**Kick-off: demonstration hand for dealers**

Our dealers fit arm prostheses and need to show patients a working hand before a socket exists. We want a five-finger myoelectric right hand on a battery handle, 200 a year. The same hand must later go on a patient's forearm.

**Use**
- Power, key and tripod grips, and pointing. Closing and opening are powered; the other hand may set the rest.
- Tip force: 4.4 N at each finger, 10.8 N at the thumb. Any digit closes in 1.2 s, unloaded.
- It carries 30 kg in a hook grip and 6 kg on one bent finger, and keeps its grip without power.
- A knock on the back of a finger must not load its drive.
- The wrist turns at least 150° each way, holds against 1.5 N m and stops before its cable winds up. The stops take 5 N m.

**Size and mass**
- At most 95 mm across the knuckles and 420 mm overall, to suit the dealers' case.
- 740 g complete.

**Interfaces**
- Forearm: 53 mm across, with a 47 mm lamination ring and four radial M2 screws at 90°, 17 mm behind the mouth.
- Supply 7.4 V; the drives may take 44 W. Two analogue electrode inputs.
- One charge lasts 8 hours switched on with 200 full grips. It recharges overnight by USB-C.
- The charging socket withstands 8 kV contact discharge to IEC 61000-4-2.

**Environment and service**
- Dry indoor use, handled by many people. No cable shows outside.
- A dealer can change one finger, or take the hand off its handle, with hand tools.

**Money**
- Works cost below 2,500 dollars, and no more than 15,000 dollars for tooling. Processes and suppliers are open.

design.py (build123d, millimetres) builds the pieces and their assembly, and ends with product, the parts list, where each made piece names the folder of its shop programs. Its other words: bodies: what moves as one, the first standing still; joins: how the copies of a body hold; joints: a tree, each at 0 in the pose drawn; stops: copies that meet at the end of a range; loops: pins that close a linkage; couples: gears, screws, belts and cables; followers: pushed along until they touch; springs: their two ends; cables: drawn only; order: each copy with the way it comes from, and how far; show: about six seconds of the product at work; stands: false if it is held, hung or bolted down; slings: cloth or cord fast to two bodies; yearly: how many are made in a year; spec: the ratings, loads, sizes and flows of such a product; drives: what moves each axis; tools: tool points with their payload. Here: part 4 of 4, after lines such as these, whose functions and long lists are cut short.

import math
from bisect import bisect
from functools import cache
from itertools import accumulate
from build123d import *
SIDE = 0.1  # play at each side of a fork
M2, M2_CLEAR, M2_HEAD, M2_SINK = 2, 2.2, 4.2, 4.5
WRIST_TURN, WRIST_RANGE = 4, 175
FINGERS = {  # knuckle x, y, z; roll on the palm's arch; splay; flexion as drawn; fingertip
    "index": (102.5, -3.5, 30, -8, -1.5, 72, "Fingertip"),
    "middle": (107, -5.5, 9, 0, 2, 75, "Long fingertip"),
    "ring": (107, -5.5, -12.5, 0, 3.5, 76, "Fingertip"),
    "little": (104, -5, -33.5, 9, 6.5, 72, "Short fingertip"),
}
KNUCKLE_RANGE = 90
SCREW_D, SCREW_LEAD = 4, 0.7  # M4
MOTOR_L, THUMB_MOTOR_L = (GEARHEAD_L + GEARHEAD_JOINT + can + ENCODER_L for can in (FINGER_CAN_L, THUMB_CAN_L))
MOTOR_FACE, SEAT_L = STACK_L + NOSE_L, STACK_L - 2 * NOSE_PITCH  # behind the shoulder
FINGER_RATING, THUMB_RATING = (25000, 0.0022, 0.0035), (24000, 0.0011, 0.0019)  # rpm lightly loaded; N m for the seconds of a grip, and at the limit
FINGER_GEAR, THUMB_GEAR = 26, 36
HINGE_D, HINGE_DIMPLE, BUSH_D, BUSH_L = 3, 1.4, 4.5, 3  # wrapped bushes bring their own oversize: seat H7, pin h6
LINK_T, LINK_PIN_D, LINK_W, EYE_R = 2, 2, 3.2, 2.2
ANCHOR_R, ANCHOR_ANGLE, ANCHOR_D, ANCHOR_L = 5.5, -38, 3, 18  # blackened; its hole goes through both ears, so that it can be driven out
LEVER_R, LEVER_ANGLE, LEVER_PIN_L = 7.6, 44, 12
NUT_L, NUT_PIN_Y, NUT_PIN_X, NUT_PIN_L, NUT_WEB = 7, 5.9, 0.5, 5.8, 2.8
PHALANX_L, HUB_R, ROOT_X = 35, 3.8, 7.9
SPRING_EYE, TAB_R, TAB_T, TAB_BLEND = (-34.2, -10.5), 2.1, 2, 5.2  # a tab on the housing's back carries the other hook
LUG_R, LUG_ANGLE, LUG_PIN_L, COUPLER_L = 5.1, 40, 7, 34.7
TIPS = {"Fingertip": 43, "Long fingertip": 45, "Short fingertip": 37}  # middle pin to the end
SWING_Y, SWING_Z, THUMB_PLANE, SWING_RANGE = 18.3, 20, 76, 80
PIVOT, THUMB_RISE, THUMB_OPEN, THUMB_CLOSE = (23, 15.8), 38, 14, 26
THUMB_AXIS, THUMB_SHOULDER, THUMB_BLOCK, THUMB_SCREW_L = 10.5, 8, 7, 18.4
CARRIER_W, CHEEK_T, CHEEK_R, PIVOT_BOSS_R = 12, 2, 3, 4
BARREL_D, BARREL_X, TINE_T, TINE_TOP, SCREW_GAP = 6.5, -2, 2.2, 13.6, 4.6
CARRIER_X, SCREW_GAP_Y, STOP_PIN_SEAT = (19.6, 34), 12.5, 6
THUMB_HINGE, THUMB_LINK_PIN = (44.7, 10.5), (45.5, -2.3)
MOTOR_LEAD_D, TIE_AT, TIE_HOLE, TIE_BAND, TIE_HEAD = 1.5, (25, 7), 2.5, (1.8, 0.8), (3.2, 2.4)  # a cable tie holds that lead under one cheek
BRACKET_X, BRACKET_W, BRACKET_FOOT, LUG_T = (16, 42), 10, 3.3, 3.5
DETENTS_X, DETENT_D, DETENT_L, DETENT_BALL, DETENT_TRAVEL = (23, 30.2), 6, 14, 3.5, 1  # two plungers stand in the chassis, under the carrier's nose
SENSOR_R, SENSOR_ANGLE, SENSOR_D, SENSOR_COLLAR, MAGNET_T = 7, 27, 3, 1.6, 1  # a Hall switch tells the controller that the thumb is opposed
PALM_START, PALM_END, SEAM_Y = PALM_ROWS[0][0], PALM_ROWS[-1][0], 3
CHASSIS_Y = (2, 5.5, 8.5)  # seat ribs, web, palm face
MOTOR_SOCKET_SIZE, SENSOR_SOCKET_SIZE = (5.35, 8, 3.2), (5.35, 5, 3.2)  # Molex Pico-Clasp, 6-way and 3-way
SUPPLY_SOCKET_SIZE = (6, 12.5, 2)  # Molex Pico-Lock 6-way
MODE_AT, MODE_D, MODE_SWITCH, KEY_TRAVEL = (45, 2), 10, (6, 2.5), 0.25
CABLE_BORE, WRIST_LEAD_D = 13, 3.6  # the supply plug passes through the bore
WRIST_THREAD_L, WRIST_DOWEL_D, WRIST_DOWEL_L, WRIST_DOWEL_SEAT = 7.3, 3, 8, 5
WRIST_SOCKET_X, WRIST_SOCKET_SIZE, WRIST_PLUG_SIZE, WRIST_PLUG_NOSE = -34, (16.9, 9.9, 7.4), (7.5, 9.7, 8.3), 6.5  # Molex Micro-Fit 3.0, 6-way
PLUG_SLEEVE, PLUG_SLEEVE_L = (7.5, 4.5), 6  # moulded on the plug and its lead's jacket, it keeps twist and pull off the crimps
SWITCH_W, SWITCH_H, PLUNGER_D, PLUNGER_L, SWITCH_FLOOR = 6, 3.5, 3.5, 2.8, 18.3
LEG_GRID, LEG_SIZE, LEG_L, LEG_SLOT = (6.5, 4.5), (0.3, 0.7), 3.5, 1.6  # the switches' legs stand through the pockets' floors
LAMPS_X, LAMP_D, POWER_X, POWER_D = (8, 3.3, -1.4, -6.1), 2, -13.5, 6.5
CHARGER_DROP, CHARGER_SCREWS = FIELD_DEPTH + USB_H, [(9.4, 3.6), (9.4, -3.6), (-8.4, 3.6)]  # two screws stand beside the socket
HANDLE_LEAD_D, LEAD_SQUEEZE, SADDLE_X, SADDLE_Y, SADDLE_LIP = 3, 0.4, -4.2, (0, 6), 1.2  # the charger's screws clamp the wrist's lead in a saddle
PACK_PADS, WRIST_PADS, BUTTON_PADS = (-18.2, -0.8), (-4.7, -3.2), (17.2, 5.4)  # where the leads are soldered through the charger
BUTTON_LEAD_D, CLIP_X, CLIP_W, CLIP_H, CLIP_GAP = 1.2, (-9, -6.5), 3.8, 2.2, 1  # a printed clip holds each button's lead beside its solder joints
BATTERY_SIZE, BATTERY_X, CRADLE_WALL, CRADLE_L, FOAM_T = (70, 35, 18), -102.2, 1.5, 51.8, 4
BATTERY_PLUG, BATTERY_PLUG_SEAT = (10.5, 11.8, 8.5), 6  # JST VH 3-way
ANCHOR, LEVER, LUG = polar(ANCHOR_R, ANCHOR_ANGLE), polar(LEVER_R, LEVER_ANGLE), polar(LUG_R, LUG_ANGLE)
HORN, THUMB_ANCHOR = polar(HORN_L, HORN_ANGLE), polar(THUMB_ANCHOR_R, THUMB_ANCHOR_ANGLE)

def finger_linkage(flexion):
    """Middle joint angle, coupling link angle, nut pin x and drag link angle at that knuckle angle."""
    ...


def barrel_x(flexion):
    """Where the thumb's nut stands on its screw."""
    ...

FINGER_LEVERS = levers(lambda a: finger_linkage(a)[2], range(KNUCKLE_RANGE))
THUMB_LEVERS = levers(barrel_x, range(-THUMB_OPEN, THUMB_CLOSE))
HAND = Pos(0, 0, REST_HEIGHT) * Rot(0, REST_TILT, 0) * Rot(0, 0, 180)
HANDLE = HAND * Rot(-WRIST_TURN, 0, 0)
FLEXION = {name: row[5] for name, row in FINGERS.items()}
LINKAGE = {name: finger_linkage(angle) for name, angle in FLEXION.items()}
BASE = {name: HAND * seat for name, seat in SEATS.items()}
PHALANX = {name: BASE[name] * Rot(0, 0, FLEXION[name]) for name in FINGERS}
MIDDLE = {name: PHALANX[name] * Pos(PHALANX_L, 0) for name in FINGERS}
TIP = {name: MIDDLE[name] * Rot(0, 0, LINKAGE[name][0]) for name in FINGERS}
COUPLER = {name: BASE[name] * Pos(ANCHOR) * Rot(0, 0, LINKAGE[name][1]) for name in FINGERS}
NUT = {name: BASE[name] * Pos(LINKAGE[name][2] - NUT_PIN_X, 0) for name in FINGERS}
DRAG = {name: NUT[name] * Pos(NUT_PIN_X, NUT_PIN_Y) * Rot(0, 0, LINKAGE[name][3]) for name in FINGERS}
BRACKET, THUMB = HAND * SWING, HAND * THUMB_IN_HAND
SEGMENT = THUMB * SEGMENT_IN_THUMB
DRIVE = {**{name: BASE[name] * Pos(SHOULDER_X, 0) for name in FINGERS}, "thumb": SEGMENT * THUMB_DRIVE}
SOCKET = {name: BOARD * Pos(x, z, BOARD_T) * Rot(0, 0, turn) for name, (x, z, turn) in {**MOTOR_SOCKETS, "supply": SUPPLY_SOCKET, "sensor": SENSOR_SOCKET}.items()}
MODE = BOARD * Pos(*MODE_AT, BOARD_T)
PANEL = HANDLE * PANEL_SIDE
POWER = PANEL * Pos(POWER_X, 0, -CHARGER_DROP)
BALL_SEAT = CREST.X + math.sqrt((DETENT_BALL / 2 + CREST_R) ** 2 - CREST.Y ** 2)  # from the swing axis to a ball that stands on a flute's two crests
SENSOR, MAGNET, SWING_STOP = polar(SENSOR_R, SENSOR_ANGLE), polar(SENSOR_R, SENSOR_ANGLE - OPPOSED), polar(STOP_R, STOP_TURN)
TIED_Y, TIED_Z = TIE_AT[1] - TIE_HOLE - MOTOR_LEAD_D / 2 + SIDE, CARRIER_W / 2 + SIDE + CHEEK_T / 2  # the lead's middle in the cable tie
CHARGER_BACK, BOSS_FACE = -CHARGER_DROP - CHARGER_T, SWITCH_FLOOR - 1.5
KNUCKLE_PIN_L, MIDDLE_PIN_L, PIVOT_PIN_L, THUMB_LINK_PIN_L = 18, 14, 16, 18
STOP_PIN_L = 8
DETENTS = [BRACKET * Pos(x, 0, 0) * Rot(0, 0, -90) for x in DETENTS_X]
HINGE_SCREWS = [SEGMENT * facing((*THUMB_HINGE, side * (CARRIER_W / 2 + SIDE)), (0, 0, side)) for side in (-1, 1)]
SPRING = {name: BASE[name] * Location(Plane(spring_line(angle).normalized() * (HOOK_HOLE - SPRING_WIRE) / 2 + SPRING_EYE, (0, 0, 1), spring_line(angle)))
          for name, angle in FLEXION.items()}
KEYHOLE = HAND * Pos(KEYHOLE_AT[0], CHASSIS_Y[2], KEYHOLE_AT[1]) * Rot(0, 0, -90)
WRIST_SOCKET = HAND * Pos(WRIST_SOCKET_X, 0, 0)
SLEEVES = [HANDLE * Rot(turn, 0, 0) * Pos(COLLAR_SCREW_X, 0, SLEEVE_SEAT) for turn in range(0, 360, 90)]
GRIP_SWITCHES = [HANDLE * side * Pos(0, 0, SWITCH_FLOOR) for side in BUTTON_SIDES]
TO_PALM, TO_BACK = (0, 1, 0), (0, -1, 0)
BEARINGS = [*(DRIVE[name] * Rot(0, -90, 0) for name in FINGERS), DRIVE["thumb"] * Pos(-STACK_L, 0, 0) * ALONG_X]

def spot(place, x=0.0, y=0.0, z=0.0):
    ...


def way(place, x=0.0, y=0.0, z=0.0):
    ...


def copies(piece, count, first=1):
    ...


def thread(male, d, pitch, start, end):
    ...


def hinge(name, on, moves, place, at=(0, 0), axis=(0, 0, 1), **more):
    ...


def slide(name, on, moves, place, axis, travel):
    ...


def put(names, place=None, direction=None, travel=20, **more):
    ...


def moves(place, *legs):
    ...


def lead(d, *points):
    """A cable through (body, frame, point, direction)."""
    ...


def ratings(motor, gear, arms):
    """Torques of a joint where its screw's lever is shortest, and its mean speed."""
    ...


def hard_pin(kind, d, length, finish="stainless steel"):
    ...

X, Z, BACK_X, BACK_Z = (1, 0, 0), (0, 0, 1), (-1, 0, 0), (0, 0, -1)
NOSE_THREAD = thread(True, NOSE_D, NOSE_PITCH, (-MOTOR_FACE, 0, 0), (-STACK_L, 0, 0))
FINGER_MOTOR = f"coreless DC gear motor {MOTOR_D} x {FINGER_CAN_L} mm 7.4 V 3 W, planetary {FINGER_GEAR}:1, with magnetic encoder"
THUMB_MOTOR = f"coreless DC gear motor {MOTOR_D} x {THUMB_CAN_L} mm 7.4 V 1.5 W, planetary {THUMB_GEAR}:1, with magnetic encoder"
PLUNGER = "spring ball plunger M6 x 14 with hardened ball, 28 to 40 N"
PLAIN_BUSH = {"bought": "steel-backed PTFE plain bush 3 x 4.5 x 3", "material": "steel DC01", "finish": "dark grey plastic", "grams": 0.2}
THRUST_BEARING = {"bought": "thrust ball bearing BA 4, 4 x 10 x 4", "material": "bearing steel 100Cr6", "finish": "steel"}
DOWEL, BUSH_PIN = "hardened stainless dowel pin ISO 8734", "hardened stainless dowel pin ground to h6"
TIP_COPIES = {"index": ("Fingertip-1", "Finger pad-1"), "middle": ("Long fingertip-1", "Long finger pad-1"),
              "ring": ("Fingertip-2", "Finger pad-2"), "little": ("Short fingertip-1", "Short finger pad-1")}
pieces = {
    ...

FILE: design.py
    "Finger motor shaft": {"bought": FINGER_MOTOR, "material": "stainless steel 420", "finish": "stainless steel", "grams": 0.4},
    "Thumb motor": {"bought": THUMB_MOTOR, "material": "stainless steel 304", "finish": "stainless steel", "grams": 19, "threads": [NOSE_THREAD]},
    "Thumb motor shaft": {"bought": THUMB_MOTOR, "material": "stainless steel 420", "finish": "stainless steel", "grams": 0.4},
    "Bearing housing washer": {**THRUST_BEARING, "grams": 0.6}, "Bearing shaft washer": {**THRUST_BEARING, "grams": 0.8},
    "Thrust washer": {"bought": "polymer thrust washer 4 x 8 x 0.5", "material": "acetal (POM)", "finish": "dark grey plastic", "grams": 0.03},
    "Knuckle bush": PLAIN_BUSH, "Middle bush": PLAIN_BUSH, "Thumb bush": PLAIN_BUSH,
    "Swing washer": {"bought": "DIN137 M4"},  # its waves are pressed nearly flat between carrier and bracket; drawn flat
    "Swing shim": {"bought": "shim washer DIN 988 4 x 8 x 0.1", "material": "stainless steel 304", "finish": "stainless steel", "grams": 0.03},
    "Thumb shim": {"bought": "shim washer DIN 988 4 x 8 x 0.2", "material": "stainless steel 304", "finish": "stainless steel", "grams": 0.06},
    "Ball plunger": {"bought": PLUNGER, "material": "stainless steel 303", "finish": "stainless steel", "grams": 1.6,
                     "threads": [thread(True, DETENT_D, 1, (CARRIER_W / 2 + SIDE, 0, 0), (CARRIER_W / 2 + SIDE + DETENT_L, 0, 0))]},
    "Plunger ball": {"bought": PLUNGER, "material": "stainless steel 420", "finish": "stainless steel", "grams": 0.2},
    **{name: hard_pin(BUSH_PIN, HINGE_D, length) for name, length in (("Knuckle pin", KNUCKLE_PIN_L), ("Middle pin", MIDDLE_PIN_L), ("Thumb pivot pin", PIVOT_PIN_L))},
    **{name: hard_pin(DOWEL, d, length) for name, d, length in (
        ("Lever pin", LINK_PIN_D, LEVER_PIN_L), ("Lug pin", LINK_PIN_D, LUG_PIN_L), ("Stop pin", LINK_PIN_D, STOP_PIN_L), ("Thumb anchor pin", LINK_PIN_D, LEVER_PIN_L),
        ("Wrist dowel", WRIST_DOWEL_D, WRIST_DOWEL_L))},
    "Anchor pin": hard_pin(DOWEL, ANCHOR_D, ANCHOR_L, "blackened steel"),
    "Thumb hinge pin": {"bought": "slotted headless screw with shank ISO 2342 M2 x 4", "material": "stainless steel 304", "finish": "stainless steel", "grams": 0.1,
                        "threads": [thread(True, M2, 0.4, (0, 0, 0), (0, 0, CHEEK_T))]},
    "Nut pin": hard_pin("hardened needle roller DIN 5402", LINK_PIN_D, NUT_PIN_L),
    "Thumb link pin": hard_pin("half-length grooved pin ISO 8741", LINK_PIN_D, THUMB_LINK_PIN_L),  # its grooves bite in the nylon; drawn plain
    # Screws in metal, the gearmotors' noses, the swing bolt and the plungers get removable threadlocker; lead screws and link pins get grease.
    "Collar screw": {"bought": "button head socket screw M2 x 6", "material": "stainless steel 304", "finish": "stainless steel", "grams": 0.2,
                     "threads": [thread(True, M2, 0.4, (0, 0, 0), (0, 0, -6))]},
    "Collar sleeve": {"bought": "spacer sleeve 2.2 x 5 x 2", "material": "stainless steel 303", "finish": "blackened steel", "grams": 0.25},
    "Fingertip screw": {"bought": "ISO4762 M2x6", "finish": "blackened steel"},
    "Cover screw": {"bought": "ISO4762 M2x8", "finish": "blackened steel"}, "Bracket screw": {"bought": "ISO4762 M2x10"},
    "Base screw": {"bought": "ISO10642 M2x8", "finish": "blackened steel"}, "Wrist screw": {"bought": "ISO4762 M3x10"}, "Shell screw": {"bought": "ISO7045 M2x4"},
    "End cap screw": {"bought": "TAPPING 2.2x9.5", "finish": "blackened steel"}, "Charger screw": {"bought": "TAPPING 2.2x6.5"},
}

bodies = {
    "handle": ["Tube-1"],
    "palm": ["Wrist hub-1", "Grommet-1", "Socket holder-1", "Wrist socket-1", "Wrist plug-1", "Stop washer-1", "Retaining ring-1",
             "Chassis-1", "Palm shell-1", "Gaiter-1", "Back cover-1", "Main board-1", "Supply socket-1", "Supply plug-1", "Sensor socket-1", "Sensor plug-1", "Mode switch-1",
             "Thumb bracket-1", "Thumb sensor-1", "Thumb grommet-1", "Swing bolt-1", "Swing washer-1", "Swing shim-1",
             *copies("Base screw", 8), *copies("Motor socket", 5), *copies("Motor plug", 5),
             *(copy for piece in ("Wrist dowel", "Bracket screw", "Ball plunger") for copy in copies(piece, 2)),
             *(copy for piece in ("Wrist screw", "Shell screw", "Board post", "Cover screw", "Knuckle base", "Knuckle pin", "Anchor pin", "Return spring",
                                  "Finger motor", "Bearing housing washer", "Thrust washer") for copy in copies(piece, 4))],
    "thumb carrier": ["Thumb carrier-1", "Stop pin-2", "Thumb anchor pin-1", "Thumb magnet-1", *copies("Thumb bush", 2), *copies("Detent cam", 2)],
    "thumb segment": ["Thumb segment-1", "Thumb pivot pin-1", *copies("Thumb hinge pin", 2), "Thumb motor-1", "Bearing housing washer-5", "Thrust washer-5", "Thumb shim-1",
                      "Cable tie-1"],
    "thumb screw": ["Thumb screw-1", "Thumb motor shaft-1", "Bearing shaft washer-5"],
    "thumb nut": ["Thumb nut-1"], "thumb link": ["Thumb link-1"], "thumb tip": ["Thumb tip-1", "Thumb pad-1", "Thumb link pin-1"],
    "close button": ["Grip button-1", "Grip plunger-1"], "open button": ["Grip button-2", "Grip plunger-2"],
    "power key": ["Power key-1", "Power plunger-1"], "mode button": ["Mode button-1", "Mode plunger-1"], "detent 1": ["Plunger ball-1"], "detent 2": ["Plunger ball-2"],
}
joins = [
    ["Wrist bush-1", "Wrist collar-1", "press"], ["Stop pin-1", "Wrist collar-1", "press"], ["Grommet-1", "Wrist hub-1", "press"],
    *[[dowel, "Chassis-1", "press"] for dowel in copies("Wrist dowel", 2)], *[[sleeve, "Tube-1", "press"] for sleeve in copies("Collar sleeve", 4)],
    ["Socket holder-1", "Wrist hub-1", "glue"], ["Wrist socket-1", "Socket holder-1", "glue"],
    ["Thumb sensor-1", "Thumb bracket-1", "glue"], *[[part, "Thumb carrier-1", "glue"] for part in ("Thumb magnet-1", *copies("Detent cam", 2))],
    ["Gaiter-1", "Thumb tip-1", "snap"],  # the bead of its cuff
    ["Cable tie-1", "Thumb segment-1", "tie"], ["Thumb grommet-1", "Chassis-1", "press"],
    ["Gauge panel-1", "Tube-1", "glue"], ["Battery foam-1", "End cap-1", "glue"],  # double-sided tape, which bears no load and peels off for repair
    ["Gaiter-1", "Palm shell-1", "snap"],  # its beads are stretched over the rim, which presses them on back cover and wrist flange
    *[[pipe, "Gauge panel-1", "glue"] for pipe in copies("Light pipe", len(LAMPS_X))],
    *[[switch, "Tube-1", "glue"] for switch in copies("Grip switch", 2)], *[[f"Grip button-{k}", f"Grip plunger-{k}", "glue"] for k in (1, 2)],
    *[[part, "Main board-1", "solder"] for part in (*copies("Motor socket", 5), "Supply socket-1", "Sensor socket-1", "Mode switch-1")],
    *[[part, "Charger-1", "solder"] for part in ("USB socket-1", "TVS array-1", "Power switch-1")],
    *[[f"Motor plug-{k}", f"Motor socket-{k}", "press"] for k in range(1, 6)], ["Supply plug-1", "Supply socket-1", "press"],
    *[[f"{kind} plug-1", f"{kind} socket-1", "press"] for kind in ("Sensor", "Wrist")], ["Battery plug-1", "Battery-1", "press"],  # all plugs also latch
    ["Stop pin-2", "Thumb carrier-1", "press"], ["Thumb anchor pin-1", "Thumb carrier-1", "press"], *[[b, "Thumb carrier-1", "press"] for b in copies("Thumb bush", 2)],
    ["Thumb pivot pin-1", "Thumb segment-1", "press"], ["Thumb link pin-1", "Thumb tip-1", "press"],
    ["Thumb pad-1", "Thumb tip-1", "overmould"],  # all pads are pressed on primed nylon
]
joints = [
    hinge("wrist", "handle", "palm", HAND, axis=X, range=[-WRIST_RANGE, WRIST_RANGE], holds_by=["Stop washer-1", "Friction washer-1"], lifted=True),
    hinge("thumb swing", "palm", "thumb carrier", BRACKET, (CARRIER_X[0], 0), BACK_X, range=[0, SWING_RANGE], holds_by=["Swing washer-1", "Thumb carrier-1"]),
    hinge("thumb flexion", "thumb carrier", "thumb segment", SEGMENT, axis=BACK_Z, range=[-THUMB_OPEN, THUMB_CLOSE]),
    hinge("thumb end joint", "thumb segment", "thumb tip", SEGMENT, THUMB_HINGE, BACK_Z),
    hinge("thumb link", "thumb carrier", "thumb link", SEGMENT, THUMB_ANCHOR),
    hinge("thumb screw", "thumb segment", "thumb screw", DRIVE["thumb"], axis=X),
    slide("thumb nut", "thumb segment", "thumb nut", SEGMENT * Pos(BARREL_X, THUMB_AXIS), BACK_X, [BARREL_X - barrel_x(a) for a in (-THUMB_OPEN, THUMB_CLOSE)]),
    *[slide(name, "handle", name, place, BACK_Z, [0, KEY_TRAVEL]) for name, place in (*zip(("close button", "open button"), GRIP_SWITCHES), ("power key", POWER))],
    slide("mode button", "palm", "mode button", MODE, BACK_Z, [0, KEY_TRAVEL]),
    *[slide(f"detent {k}", "palm", f"detent {k}", place * Pos(BALL_SEAT, 0, 0), X, [0, DETENT_TRAVEL]) for k, place in enumerate(DETENTS, 1)],
]
followers = [{"joint": f"detent {k}", "between": [f"Plunger ball-{k}", f"Detent cam-{k}"], "toward": -1} for k in (1, 2)]
stops = [{"joint": "wrist", "at": end, "between": ["Stop washer-1", "Stop pin-1"]} for end in (-WRIST_RANGE, WRIST_RANGE)]
stops += [{"joint": "thumb swing", "at": end, "between": ["Stop pin-2", "Thumb bracket-1"]} for end in (0, SWING_RANGE)]
stops += [{"joint": "thumb flexion", "at": THUMB_CLOSE, "between": ["Thumb segment-1", "Thumb carrier-1"]}]
loops = [
    {"between": ["thumb link", "thumb tip"], "at": spot(SEGMENT, *THUMB_LINK_PIN), "axis": way(SEGMENT, *Z)},
    {"between": ["thumb carrier", "thumb nut"], "type": "slot", "at": spot(SEGMENT, BARREL_X, THUMB_AXIS), "axis": way(SEGMENT, *Z), "along": way(SEGMENT, 0, 1, 0)},
]
couples = [{"follows": "thumb screw", "drive": "thumb nut", "ratio": -360 / SCREW_LEAD, "between": ["Thumb screw-1", "Thumb nut-1"]}]
drives = [{"joint": "thumb flexion", "by": ["Thumb motor-1", "Thumb motor shaft-1"], **ratings(THUMB_RATING, THUMB_GEAR, THUMB_LEVERS)}]
springs, order = [], []


def drive_steps(k, screw):
    """Bearing and thrust washer go on the lead screw, from its two ends."""
    bearing = BEARINGS[k - 1]
    return {"group": f"screw {k}", "steps": [
        put(screw), put([f"Bearing housing washer-{k}", f"Bearing shaft washer-{k}"], bearing, BACK_Z, 28), put(f"Thrust washer-{k}", bearing, Z, 22)]}


for k, name in enumerate(FINGERS, 1):
    segment, tip, coupler, nut, drag, screw = (f"{name} {part}" for part in ("segment", "tip", "coupling link", "nut", "drag link", "screw"))
    shell, pad = TIP_COPIES[name]
    knuckle_bushes, middle_bushes = copies("Knuckle bush", 2, 2 * k - 1), copies("Middle bush", 2, 2 * k - 1)
    base, angle = BASE[name], FLEXION[name]
    stroke = [finger_linkage(a)[2] - LINKAGE[name][2] for a in (KNUCKLE_RANGE, 0)]
    bodies |= {
        segment: [f"First segment-{k}", *knuckle_bushes, *middle_bushes, f"Lever pin-{k}"],
        tip: [f"Finger core-{k}", f"Middle pin-{k}", f"Lug pin-{k}", shell, pad, f"Fingertip screw-{k}"],
        coupler: [f"Coupling link-{k}"], nut: [f"Finger nut-{k}", f"Nut pin-{k}"], drag: [f"Drag link-{k}"],
        screw: [f"Finger screw-{k}", f"Finger motor shaft-{k}", f"Bearing shaft washer-{k}"]}
    joins += [[pin, f"Knuckle base-{k}", "press"] for pin in (f"Knuckle pin-{k}", f"Anchor pin-{k}")]
    joins += [[part, f"First segment-{k}", "press"] for part in (*knuckle_bushes, *middle_bushes, f"Lever pin-{k}")]
    joins += [[pin, f"Finger core-{k}", "press"] for pin in (f"Middle pin-{k}", f"Lug pin-{k}")]
    joins += [[f"Nut pin-{k}", f"Finger nut-{k}", "press"], [pad, shell, "overmould"]]
    joints += [
        hinge(f"{name} knuckle", "palm", segment, base, range=[-angle, KNUCKLE_RANGE - angle]),
        hinge(f"{name} middle joint", segment, tip, MIDDLE[name]), hinge(coupler, "palm", coupler, base, ANCHOR),
        slide(nut, "palm", nut, NUT[name], X, stroke),
        hinge(drag, nut, drag, DRAG[name]),  # at the rear end of its slot, where the return spring keeps it until the finger is knocked
        hinge(screw, "palm", screw, DRIVE[name], axis=X)]
    stops += [{"joint": f"{name} knuckle", "at": -angle, "between": [f"First segment-{k}", f"Knuckle base-{k}"]},
              *({"joint": nut, "at": end, "between": [f"Finger nut-{k}", f"Knuckle base-{k}"]} for end in stroke)]
    loops += [{"between": [coupler, tip], "at": spot(TIP[name], *LUG), "axis": way(base, *Z)},
              {"between": [drag, segment], "at": spot(PHALANX[name], *LEVER), "axis": way(base, *Z)}]
    couples += [{"follows": screw, "drive": nut, "ratio": -360 / SCREW_LEAD, "between": [f"Finger screw-{k}", f"Finger nut-{k}"]}]
    drives += [{"joint": f"{name} knuckle", "by": [f"Finger motor-{k}", f"Finger motor shaft-{k}"], **ratings(FINGER_RATING, FINGER_GEAR, FINGER_LEVERS)}]
    springs += [{"copy": f"Return spring-{k}", "from": ["palm", spot(base, *SPRING_EYE)], "to": [coupler, spot(COUPLER[name], *HORN)]}]
    order += [
        drive_steps(k, f"Finger screw-{k}"),
        {"group": f"{name} pad", "steps": [put(shell), put(pad, TIP[name], TO_PALM, 10)]},
        {"group": f"{name} end", "steps": [
            put(f"Finger core-{k}"), put(f"@{name} pad", TIP[name], X, 15), put(f"Fingertip screw-{k}", TIP[name], TO_PALM, 10),
            put(f"Coupling link-{k}", TIP[name], TO_PALM, 10), put(f"Lug pin-{k}", base, BACK_Z, 10)]},
        {"group": f"{name} nut", "steps": [put(f"Finger nut-{k}"), put(f"Drag link-{k}", base, TO_PALM, 10), put(f"Nut pin-{k}", base, BACK_Z, 8)]},
        {"group": f"{name} finger", "steps": [
            put(f"First segment-{k}"), put([knuckle_bushes[0], middle_bushes[0]], base, Z, 6), put([knuckle_bushes[1], middle_bushes[1]], base, BACK_Z, 6),
            {"put": [f"@{name} end"], "path": moves(PHALANX[name], (16.5, 6.8, 0), (9.5, 0, 0), (20, 3, 0))}, put(f"Middle pin-{k}", base, BACK_Z, 16),
            put(f"@{name} nut", base, BACK_X, 15), put(f"Lever pin-{k}", base, BACK_Z, 16)]},
        {"group": f"{name} module", "steps": [
            put(f"Knuckle base-{k}"), put(f"Return spring-{k}", SPRING[name], Z, 50),  # it is hooked in the horn as the finger goes in, and stretched onto its tab last
            put(f"@{name} finger", base, TO_PALM, 25), put([f"Knuckle pin-{k}", f"Anchor pin-{k}"], base, BACK_Z, 20),
            put(f"@screw {k}", base, BACK_X, 32), put([f"Finger motor-{k}", f"Finger motor shaft-{k}"], base, BACK_X, 10)]}]

order += [
    drive_steps(5, "Thumb screw-1"),
    {"group": "thumb end", "steps": [put("Thumb tip-1"), put("Thumb pad-1", THUMB, TO_BACK, 15)]},
    {"group": "carrier", "steps": [
        put("Thumb carrier-1"), put("Thumb bush-1", THUMB, Z, 6), put("Thumb bush-2", THUMB, BACK_Z, 6), put("Thumb link-1", SEGMENT, X, 15),
        put("Thumb anchor pin-1", THUMB, BACK_Z, 14), put("Thumb nut-1", THUMB, Z, 16), put("Thumb magnet-1", THUMB, X, 5),
        put(copies("Detent cam", 2), THUMB, TO_BACK, 12)]},  # a pin keeps them in line with the bore while the adhesive sets
    {"group": "thumb digit", "steps": [
        put("Thumb segment-1"), put("@carrier", SEGMENT, BACK_X, 60), put("Thumb pivot pin-1", THUMB, BACK_Z, 18), put("Thumb shim-1", SEGMENT, X, 45),
        put("@screw 5", SEGMENT, X, 60), put(["Thumb motor-1", "Thumb motor shaft-1"], SEGMENT, X, 40), put("Cable tie-1", in_place="tied")]},
    {"group": "thumb module", "steps": [
        put("Thumb bracket-1"), put("@thumb digit", THUMB, TO_PALM, 25), put(["Swing washer-1", "Swing shim-1"], HAND, BACK_Z, 15), put("Swing bolt-1", HAND, X, 30),
        put("Stop pin-2", HAND, BACK_X, 12), put("Thumb sensor-1", HAND, X, 12)]},
    {"group": "wrist", "steps": [
        put("Wrist collar-1"), put("Wrist bush-1", HAND, X, 25), put("Stop pin-1", HAND, BACK_X, 10),
        *[put(part, HAND, X, 10) for part in ("Wave spring-1", "Pressure washer-1", "Friction washer-2")],
        put("Wrist hub-1", HAND, X, 40),  # a hand press holds it in against the spring until the ring is in its groove
        *[put(part, HAND, BACK_X, 15) for part in ("Friction washer-1", "Stop washer-1", "Retaining ring-1")]]},
    {"group": "wrist lead", "steps": [put("Socket holder-1"), put("Wrist socket-1", HAND, X, 15)]},
    {"group": "board", "steps": [put("Main board-1"), put([*copies("Motor socket", 5), "Supply socket-1", "Sensor socket-1"], HAND, TO_BACK, 6), put(["Mode switch-1", "Mode plunger-1"], HAND, TO_BACK, 6)]},
    {"group": "charger", "steps": [put("Charger-1"), put(["USB socket-1", "TVS array-1"], PANEL, Z, 6), put(["Power switch-1", "Power plunger-1"], PANEL, Z, 6)]},
    {"group": "panel", "steps": [put("Gauge panel-1"), put(copies("Light pipe", len(LAMPS_X)), PANEL, Z, 8)]},
    {"group": "pack", "steps": [put("Battery-1"), put("Battery plug-1", HAND, X, 8)]},
    {"group": "cap", "steps": [put("End cap-1"), put("Battery foam-1", HAND, X, 25)]},
    {"group": "handle", "steps": [
        put("Tube-1"), put("@charger", PANEL, Z, 16),  # its four leads go through the opening first, and the wrist's is laid in the saddle
        put(copies("Charger screw", len(CHARGER_SCREWS)), PANEL, Z, 16), put("Power key-1", PANEL, Z, 10), put("@panel", PANEL, Z, 8),
        *[step for k, place in enumerate(GRIP_SWITCHES, 1) for step in (put([f"Grip switch-{k}", f"Grip plunger-{k}"], place, Z, 10), put(f"Grip button-{k}", place, Z, 6))],
        put("Battery cradle-1", HAND, BACK_X, 60), put("@pack", HAND, BACK_X, 65), put("@cap", HAND, BACK_X, 25), put(copies("End cap screw", 2), HAND, BACK_X, 30)]},
    put("Chassis-1"),
    *[step for k, name in enumerate(FINGERS, 1) for step in (put(f"@{name} module", BASE[name], X, 80), put(copies("Base screw", 2, 2 * k - 1), BASE[name], TO_PALM, 10))],
    put(copies("Wrist dowel", 2), HAND, BACK_X, 10), put("@wrist", HAND, BACK_X, 20), put(copies("Wrist screw", 4), HAND, BACK_X, 50),
    put("Grommet-1", HAND, BACK_X, 45), put("@wrist lead", HAND, BACK_X, 15),  # the supply plug is passed through the bore first, and the grommet is folded round its lead
    {"put": ["Palm shell-1"], "path": moves(HAND, (0, 7, 0), (0, 0, -90))}, put(copies("Shell screw", 4), HAND, TO_PALM, 10),
    put("@thumb module", HAND, (0, 0.85, 0.5), 40), put(copies("Bracket screw", 2), HAND, TO_BACK, 25), put("Thumb grommet-1", HAND, TO_PALM, 30),
    *[put([f"Ball plunger-{k}", f"Plunger ball-{k}"], HAND, TO_BACK, 25) for k in (1, 2)],
    put("Gaiter-1", HAND, (0, 0.85, 0.5), 90),  # its sleeve is drawn over the thumb first
    put("@thumb end", SEGMENT, X, 12), put("Thumb link pin-1", THUMB, BACK_Z, 22),
    *[put(screw, place, Z, 8) for screw, place in zip(copies("Thumb hinge pin", 2), HINGE_SCREWS)],
    put(copies("Board post", 4), HAND, TO_BACK, 22), put("@board", HAND, TO_BACK, 10),
    *[put(plug, SOCKET[name], X, 5) for plug, name in zip((*copies("Motor plug", 5), "Supply plug-1", "Sensor plug-1"), SOCKET)],
    put("Mode button-1", HAND, TO_BACK, 10), put("Back cover-1", HAND, TO_BACK, 30), put(copies("Cover screw", 4), HAND, TO_BACK, 16),
    put("Wrist plug-1", HAND, BACK_X, 10), put("@handle", HAND, BACK_X, 50),
    *[put(f"Collar {part}-{k}", place, Z, 10) for k, place in enumerate(SLEEVES, 1) for part in ("sleeve", "screw")],
]


def on(body, place, *points):
    """Points of a cable, as (point, direction), that lie on one body."""
    return [(body, place, *point) for point in points]


def motor_lead(name, *between):
    """From a finger motor's encoder to its plug."""
    return lead(MOTOR_LEAD_D, ("palm", DRIVE[name], (-MOTOR_FACE - MOTOR_L, 0, 0), BACK_X), *on("palm", HAND, *between), plugged(name))


def plugged(name):
    depth, _, height = SUPPLY_SOCKET_SIZE if name == "supply" else MOTOR_SOCKET_SIZE
    return "palm", SOCKET[name], (depth / 2 + 1.5, 0, height / 2), BACK_X


def soldered(x, y):
    """Where a lead runs up into its holes in the charger."""
    return "handle", PANEL, (x, y, CHARGER_BACK), Z


def spiral(start, end, first, last, steps):
    """Round the handle's axis from one (x, radius) to another, between two angles."""
    points = []
    for k in range(steps + 1):
        (x, r), angle = (a + (b - a) * k / steps for a, b in zip(start, end)), first + (last - first) * k / steps
        points.append(("handle", HANDLE * Rot(angle, 0, 0), (x, r, 0), (end[0] - start[0], end[1] - start[1], r * math.radians(last - first))))
    return points


def button_lead(place, side):
    """Along the tube's wall and through its clip to the switch's legs."""
    y, z = LEG_GRID[1] / 2, BOSS_FACE - BUTTON_LEAD_D / 2 - SWITCH_FLOOR
    return lead(BUTTON_LEAD_D, ("handle", place, (-LEG_GRID[0] / 2, y, z), BACK_X), ("handle", place, (CLIP_X[0], y, z), BACK_X),
                ("handle", HANDLE, (-58, side * 14.5, -7), (-0.1, -side * 0.6, -1)), soldered(BUTTON_PADS[0], -side * BUTTON_PADS[1]))


PLUG_BACK, SADDLE_Z = -WRIST_PLUG_SIZE[0] - PLUG_SLEEVE_L, CHARGER_BACK - (HANDLE_LEAD_D - LEAD_SQUEEZE) / 2
# Rails: the pack gives 7.4 V (6.5 to 8.4), 8 A, through its protection, the charger's 6.3 A fuse and its MOSFET switch, which is the stop and cuts all drives.
# The charger boosts the USB socket's 5 V to 8.4 V, 1 A, and watches the pack's thermistor; its controller latches the power key and lights the gauge.
# The TVS array clamps the USB socket's supply, two CC and two data lines to ground, where its shell is tied too.
# The six-way wrist plug and its one jacketed lead carry the rail on two cores a pole (7 A) and two analogue lines, close and open: a socket's two electrodes
# drive them in proportion, and the handle's two buttons tie them to the rail through 1 kilohm on the charger, so that a button's lead carries 8 mA at most.
# On the main board a 3.3 V, 2 A converter feeds processor, radio, encoders and thumb sensor.
# Each gearmotor (limited to 1.3 A, the thumb's to 0.65 A) has a bridge of four MOSFETs on a shunt, and one six-core lead for motor, encoder supply and both channels.
# The thumb sensor has a three-core lead, and the mode switch is soldered to the main board. There are no brakes, since the screws lock themselves, and no fan.
cables = [
    # The pack's lead lies in a loop, so that the pack comes out far enough to be unplugged.
    lead(2.7, *on("handle", HANDLE, ((BATTERY_X + BATTERY_PLUG[0] - BATTERY_PLUG_SEAT, 0, 0), X), ((-86, 6, 0.5), (1, 1, 0.6)), ((-81, 10.5, 9), (0.2, 0, 1)),
                  ((-81.5, 6, 18.5), (-0.3, -1, 0.8)), ((-87, -17, 11), (-0.1, -0.7, -1)), ((-91, -14, -6), (-0.2, 1, -0.8))), soldered(*PACK_PADS)),
    # Only this lead turns with the wrist. It is gripped by the plug's sleeve and by the saddle, and its 195 mm between them wind and unwind as a spiral.
    lead(HANDLE_LEAD_D, ("palm", WRIST_SOCKET, (PLUG_BACK, 0, 0), BACK_X),
         *on("handle", HANDLE, ((-56.4, 4.1, -0.3), (-0.9, 1, 0)), ((-63.7, 9.7, 3.8), (-1, 0.25, 1)), ((-69.4, 7.7, 10.1), (-0.8, -1, 1))),
         *spiral((-72, 13.5), (-78.5, 19.5), 90, 540, 10),
         *on("handle", PANEL, ((SADDLE_X, 14.5, -13), (0, -1, 1.2)), ((SADDLE_X, SADDLE_Y[1], SADDLE_Z), TO_BACK), ((*WRIST_PADS, SADDLE_Z), TO_BACK))),
    *[button_lead(place, side) for place, side in zip(GRIP_SWITCHES, (1, -1))],
    lead(WRIST_LEAD_D, ("palm", WRIST_SOCKET, (WRIST_SOCKET_SIZE[0], 0, 0), X), *on("palm", HAND, ((PALM_START, 0, 0), X), ((16.5, -7.5, -0.5), (0.4, -1, -0.2))),
         plugged("supply")),
    motor_lead("index", ((23, -8, 27.5), (-0.3, -1, -0.1)), ((27.5, -16, 25), (1, -0.3, -0.2)), ((46, -12.5, 32.5), (1, -0.5, 0))),
    motor_lead("middle", ((24, -2.5, 11), (-1, -0.1, -0.1)), ((18.5, -9.5, 10), (0.1, -1, -0.1))),
    motor_lead("ring", ((24.5, -4, -8.5), (-1, -0.1, 0)), ((18.5, -10.5, -12.5), (0.1, -1, -0.7))),
    motor_lead("little", ((24, -9.5, -23.5), (-0.5, -1, 0.5)), ((26, -16.5, -21), (1, -0.8, 0)), ((44, -14.5, -30), (1, 0, 0.1))),

    # Between cable tie and grommet the thumb's lead has a service loop of 62 mm under the gaiter, for a span of 24 to 48 mm.
    lead(MOTOR_LEAD_D, ("thumb segment", DRIVE["thumb"], (-MOTOR_FACE - THUMB_MOTOR_L, 0, 0), BACK_X),
         *on("thumb segment", SEGMENT, ((51.5, 8.3, 0.9), (0.6, -1, 0.4)), ((51.5, 4.1, 2.5), (-0.6, -1, 0.4)), ((47.4, 2, 3.3), BACK_X),
             ((37, 3.6, 3.4), (-1, 0.1, 0)), ((TIE_AT[0], TIED_Y, TIED_Z), BACK_X), ((12.5, -5, 3.5), (-0.4, -0.4, -1))),
         *on("thumb carrier", THUMB, ((38, 14, -7.5), (0.8, -0.2, -1)), ((44, 11, -10), (0.8, -1, 0.1))), ("palm", HAND, (47, 16.5, 20.5), (0, -1, 0.3)),
         *on("palm", KEYHOLE, ((-1, 0, 0), X), ((CHASSIS_Y[2] - CHASSIS_Y[1], 0, 0), X)),
         *on("palm", HAND, ((45, 2, 23), (-1, -1, 0)), ((41, 0.6, 22.8), BACK_X), ((33, 1.1, 23.3), (-1, 0, 0.2)), ((22, -0.5, 24.5), (-1, -0.5, -0.1)),
             ((17.5, -8, 21), (0.1, -1, -0.4))), plugged("thumb")),
    lead(1.2, ("palm", BRACKET, (BRACKET_X[1] + SENSOR_COLLAR / 2, SENSOR.X - 1.4, SENSOR.Y + 1.4), (0, -1, 1)),
         *on("palm", HAND, ((43, 16, 28), (0.1, -1, 0.1)), ((48, 10.7, 27), (1, -0.2, -0.4)), ((53.5, 7, 21), (0, -1, -0.5)), ((52, -5, 19.7), (-0.2, -1, 0)),
             ((48, -11.3, 24.5), (-0.4, -0.1, 1)), ((40.5, -14, 30), (-1, -0.4, -0.3))), plugged("sensor")),
]


def pad_point(name):
    return spot(TIP[name], TIPS[FINGERS[name][6]] - 6, 4.5)


def grip(flexion, thumb, seconds=1.0, **others):
    knuckles = {f"{name} knuckle": angle - FLEXION[name] for name, angle in zip(FINGERS, flexion)}
    return {"move": {**knuckles, "thumb flexion": thumb, **{name.replace("_", " "): v for name, v in others.items()}}, "seconds": seconds}


product = {
    "name": "Myoelectric hand on its battery handle",
    "yearly": 200,
    "pieces": pieces, "bodies": bodies, "joins": joins, "joints": joints, "stops": stops, "loops": loops, "couples": couples, "springs": springs,
    "followers": followers, "drives": drives,
    # The gaiter's sleeve stretches from the palm over the segment to the tip's root with 10 N, and never stops the thumb
    "slings": [["Gaiter-1", "palm", "thumb tip"], ["Gaiter-1", "palm", "thumb segment"]],
    "tools": [*({"on": TIP_COPIES[name][1], "at": pad_point(name), "payload_kg": 0.45} for name in FINGERS),  # 4.4 N, driven
              {"on": "Thumb pad-1", "at": spot(THUMB, 84, 42.5), "payload_kg": 1.1},  # 10.8 N, driven
              {"on": "Chassis-1", "at": spot(HAND, 95, 20, 0), "payload_kg": 30}],
    "cables": cables, "order": order,
    "show": [
        grip((0, 0, 0, 0), -THUMB_OPEN),  # open
        grip((84, 86, 86, 86), 21.5),  # key grip
        grip((0, 88, 88, 88), -THUMB_OPEN, 1),  # point
        grip((5, 5, 5, 5), -THUMB_OPEN, thumb_swing=SWING_RANGE, wrist=30),  # thumb opposed and palm turned up, by the other hand
        grip((51.5, 55, 80, 80), 8, thumb_swing=SWING_RANGE, wrist=30),  # tripod
        grip((10, 10, 10, 10), -10, 0.8, thumb_swing=0, wrist=0),
        grip(FLEXION.values(), 0, 0.8)],
    "stands": False,  # it is held by its handle
    "spec": {"grams": 490 + 250,
             "volts": 7.4, "watts": 44,
             "loads": [*({"on": f"First segment-{k}", "newtons": 75, "way": way(HAND, *X), "at": spot(PHALANX[name], PHALANX_L / 2, 7)}  # 30 kg in a hook grip
                         for k, name in enumerate(FINGERS, 1)),
                       {"on": "Long fingertip-1", "newtons": 59, "way": way(TIP["middle"], *TO_BACK), "at": pad_point("middle")}]},  # 6 kg on one bent finger
}
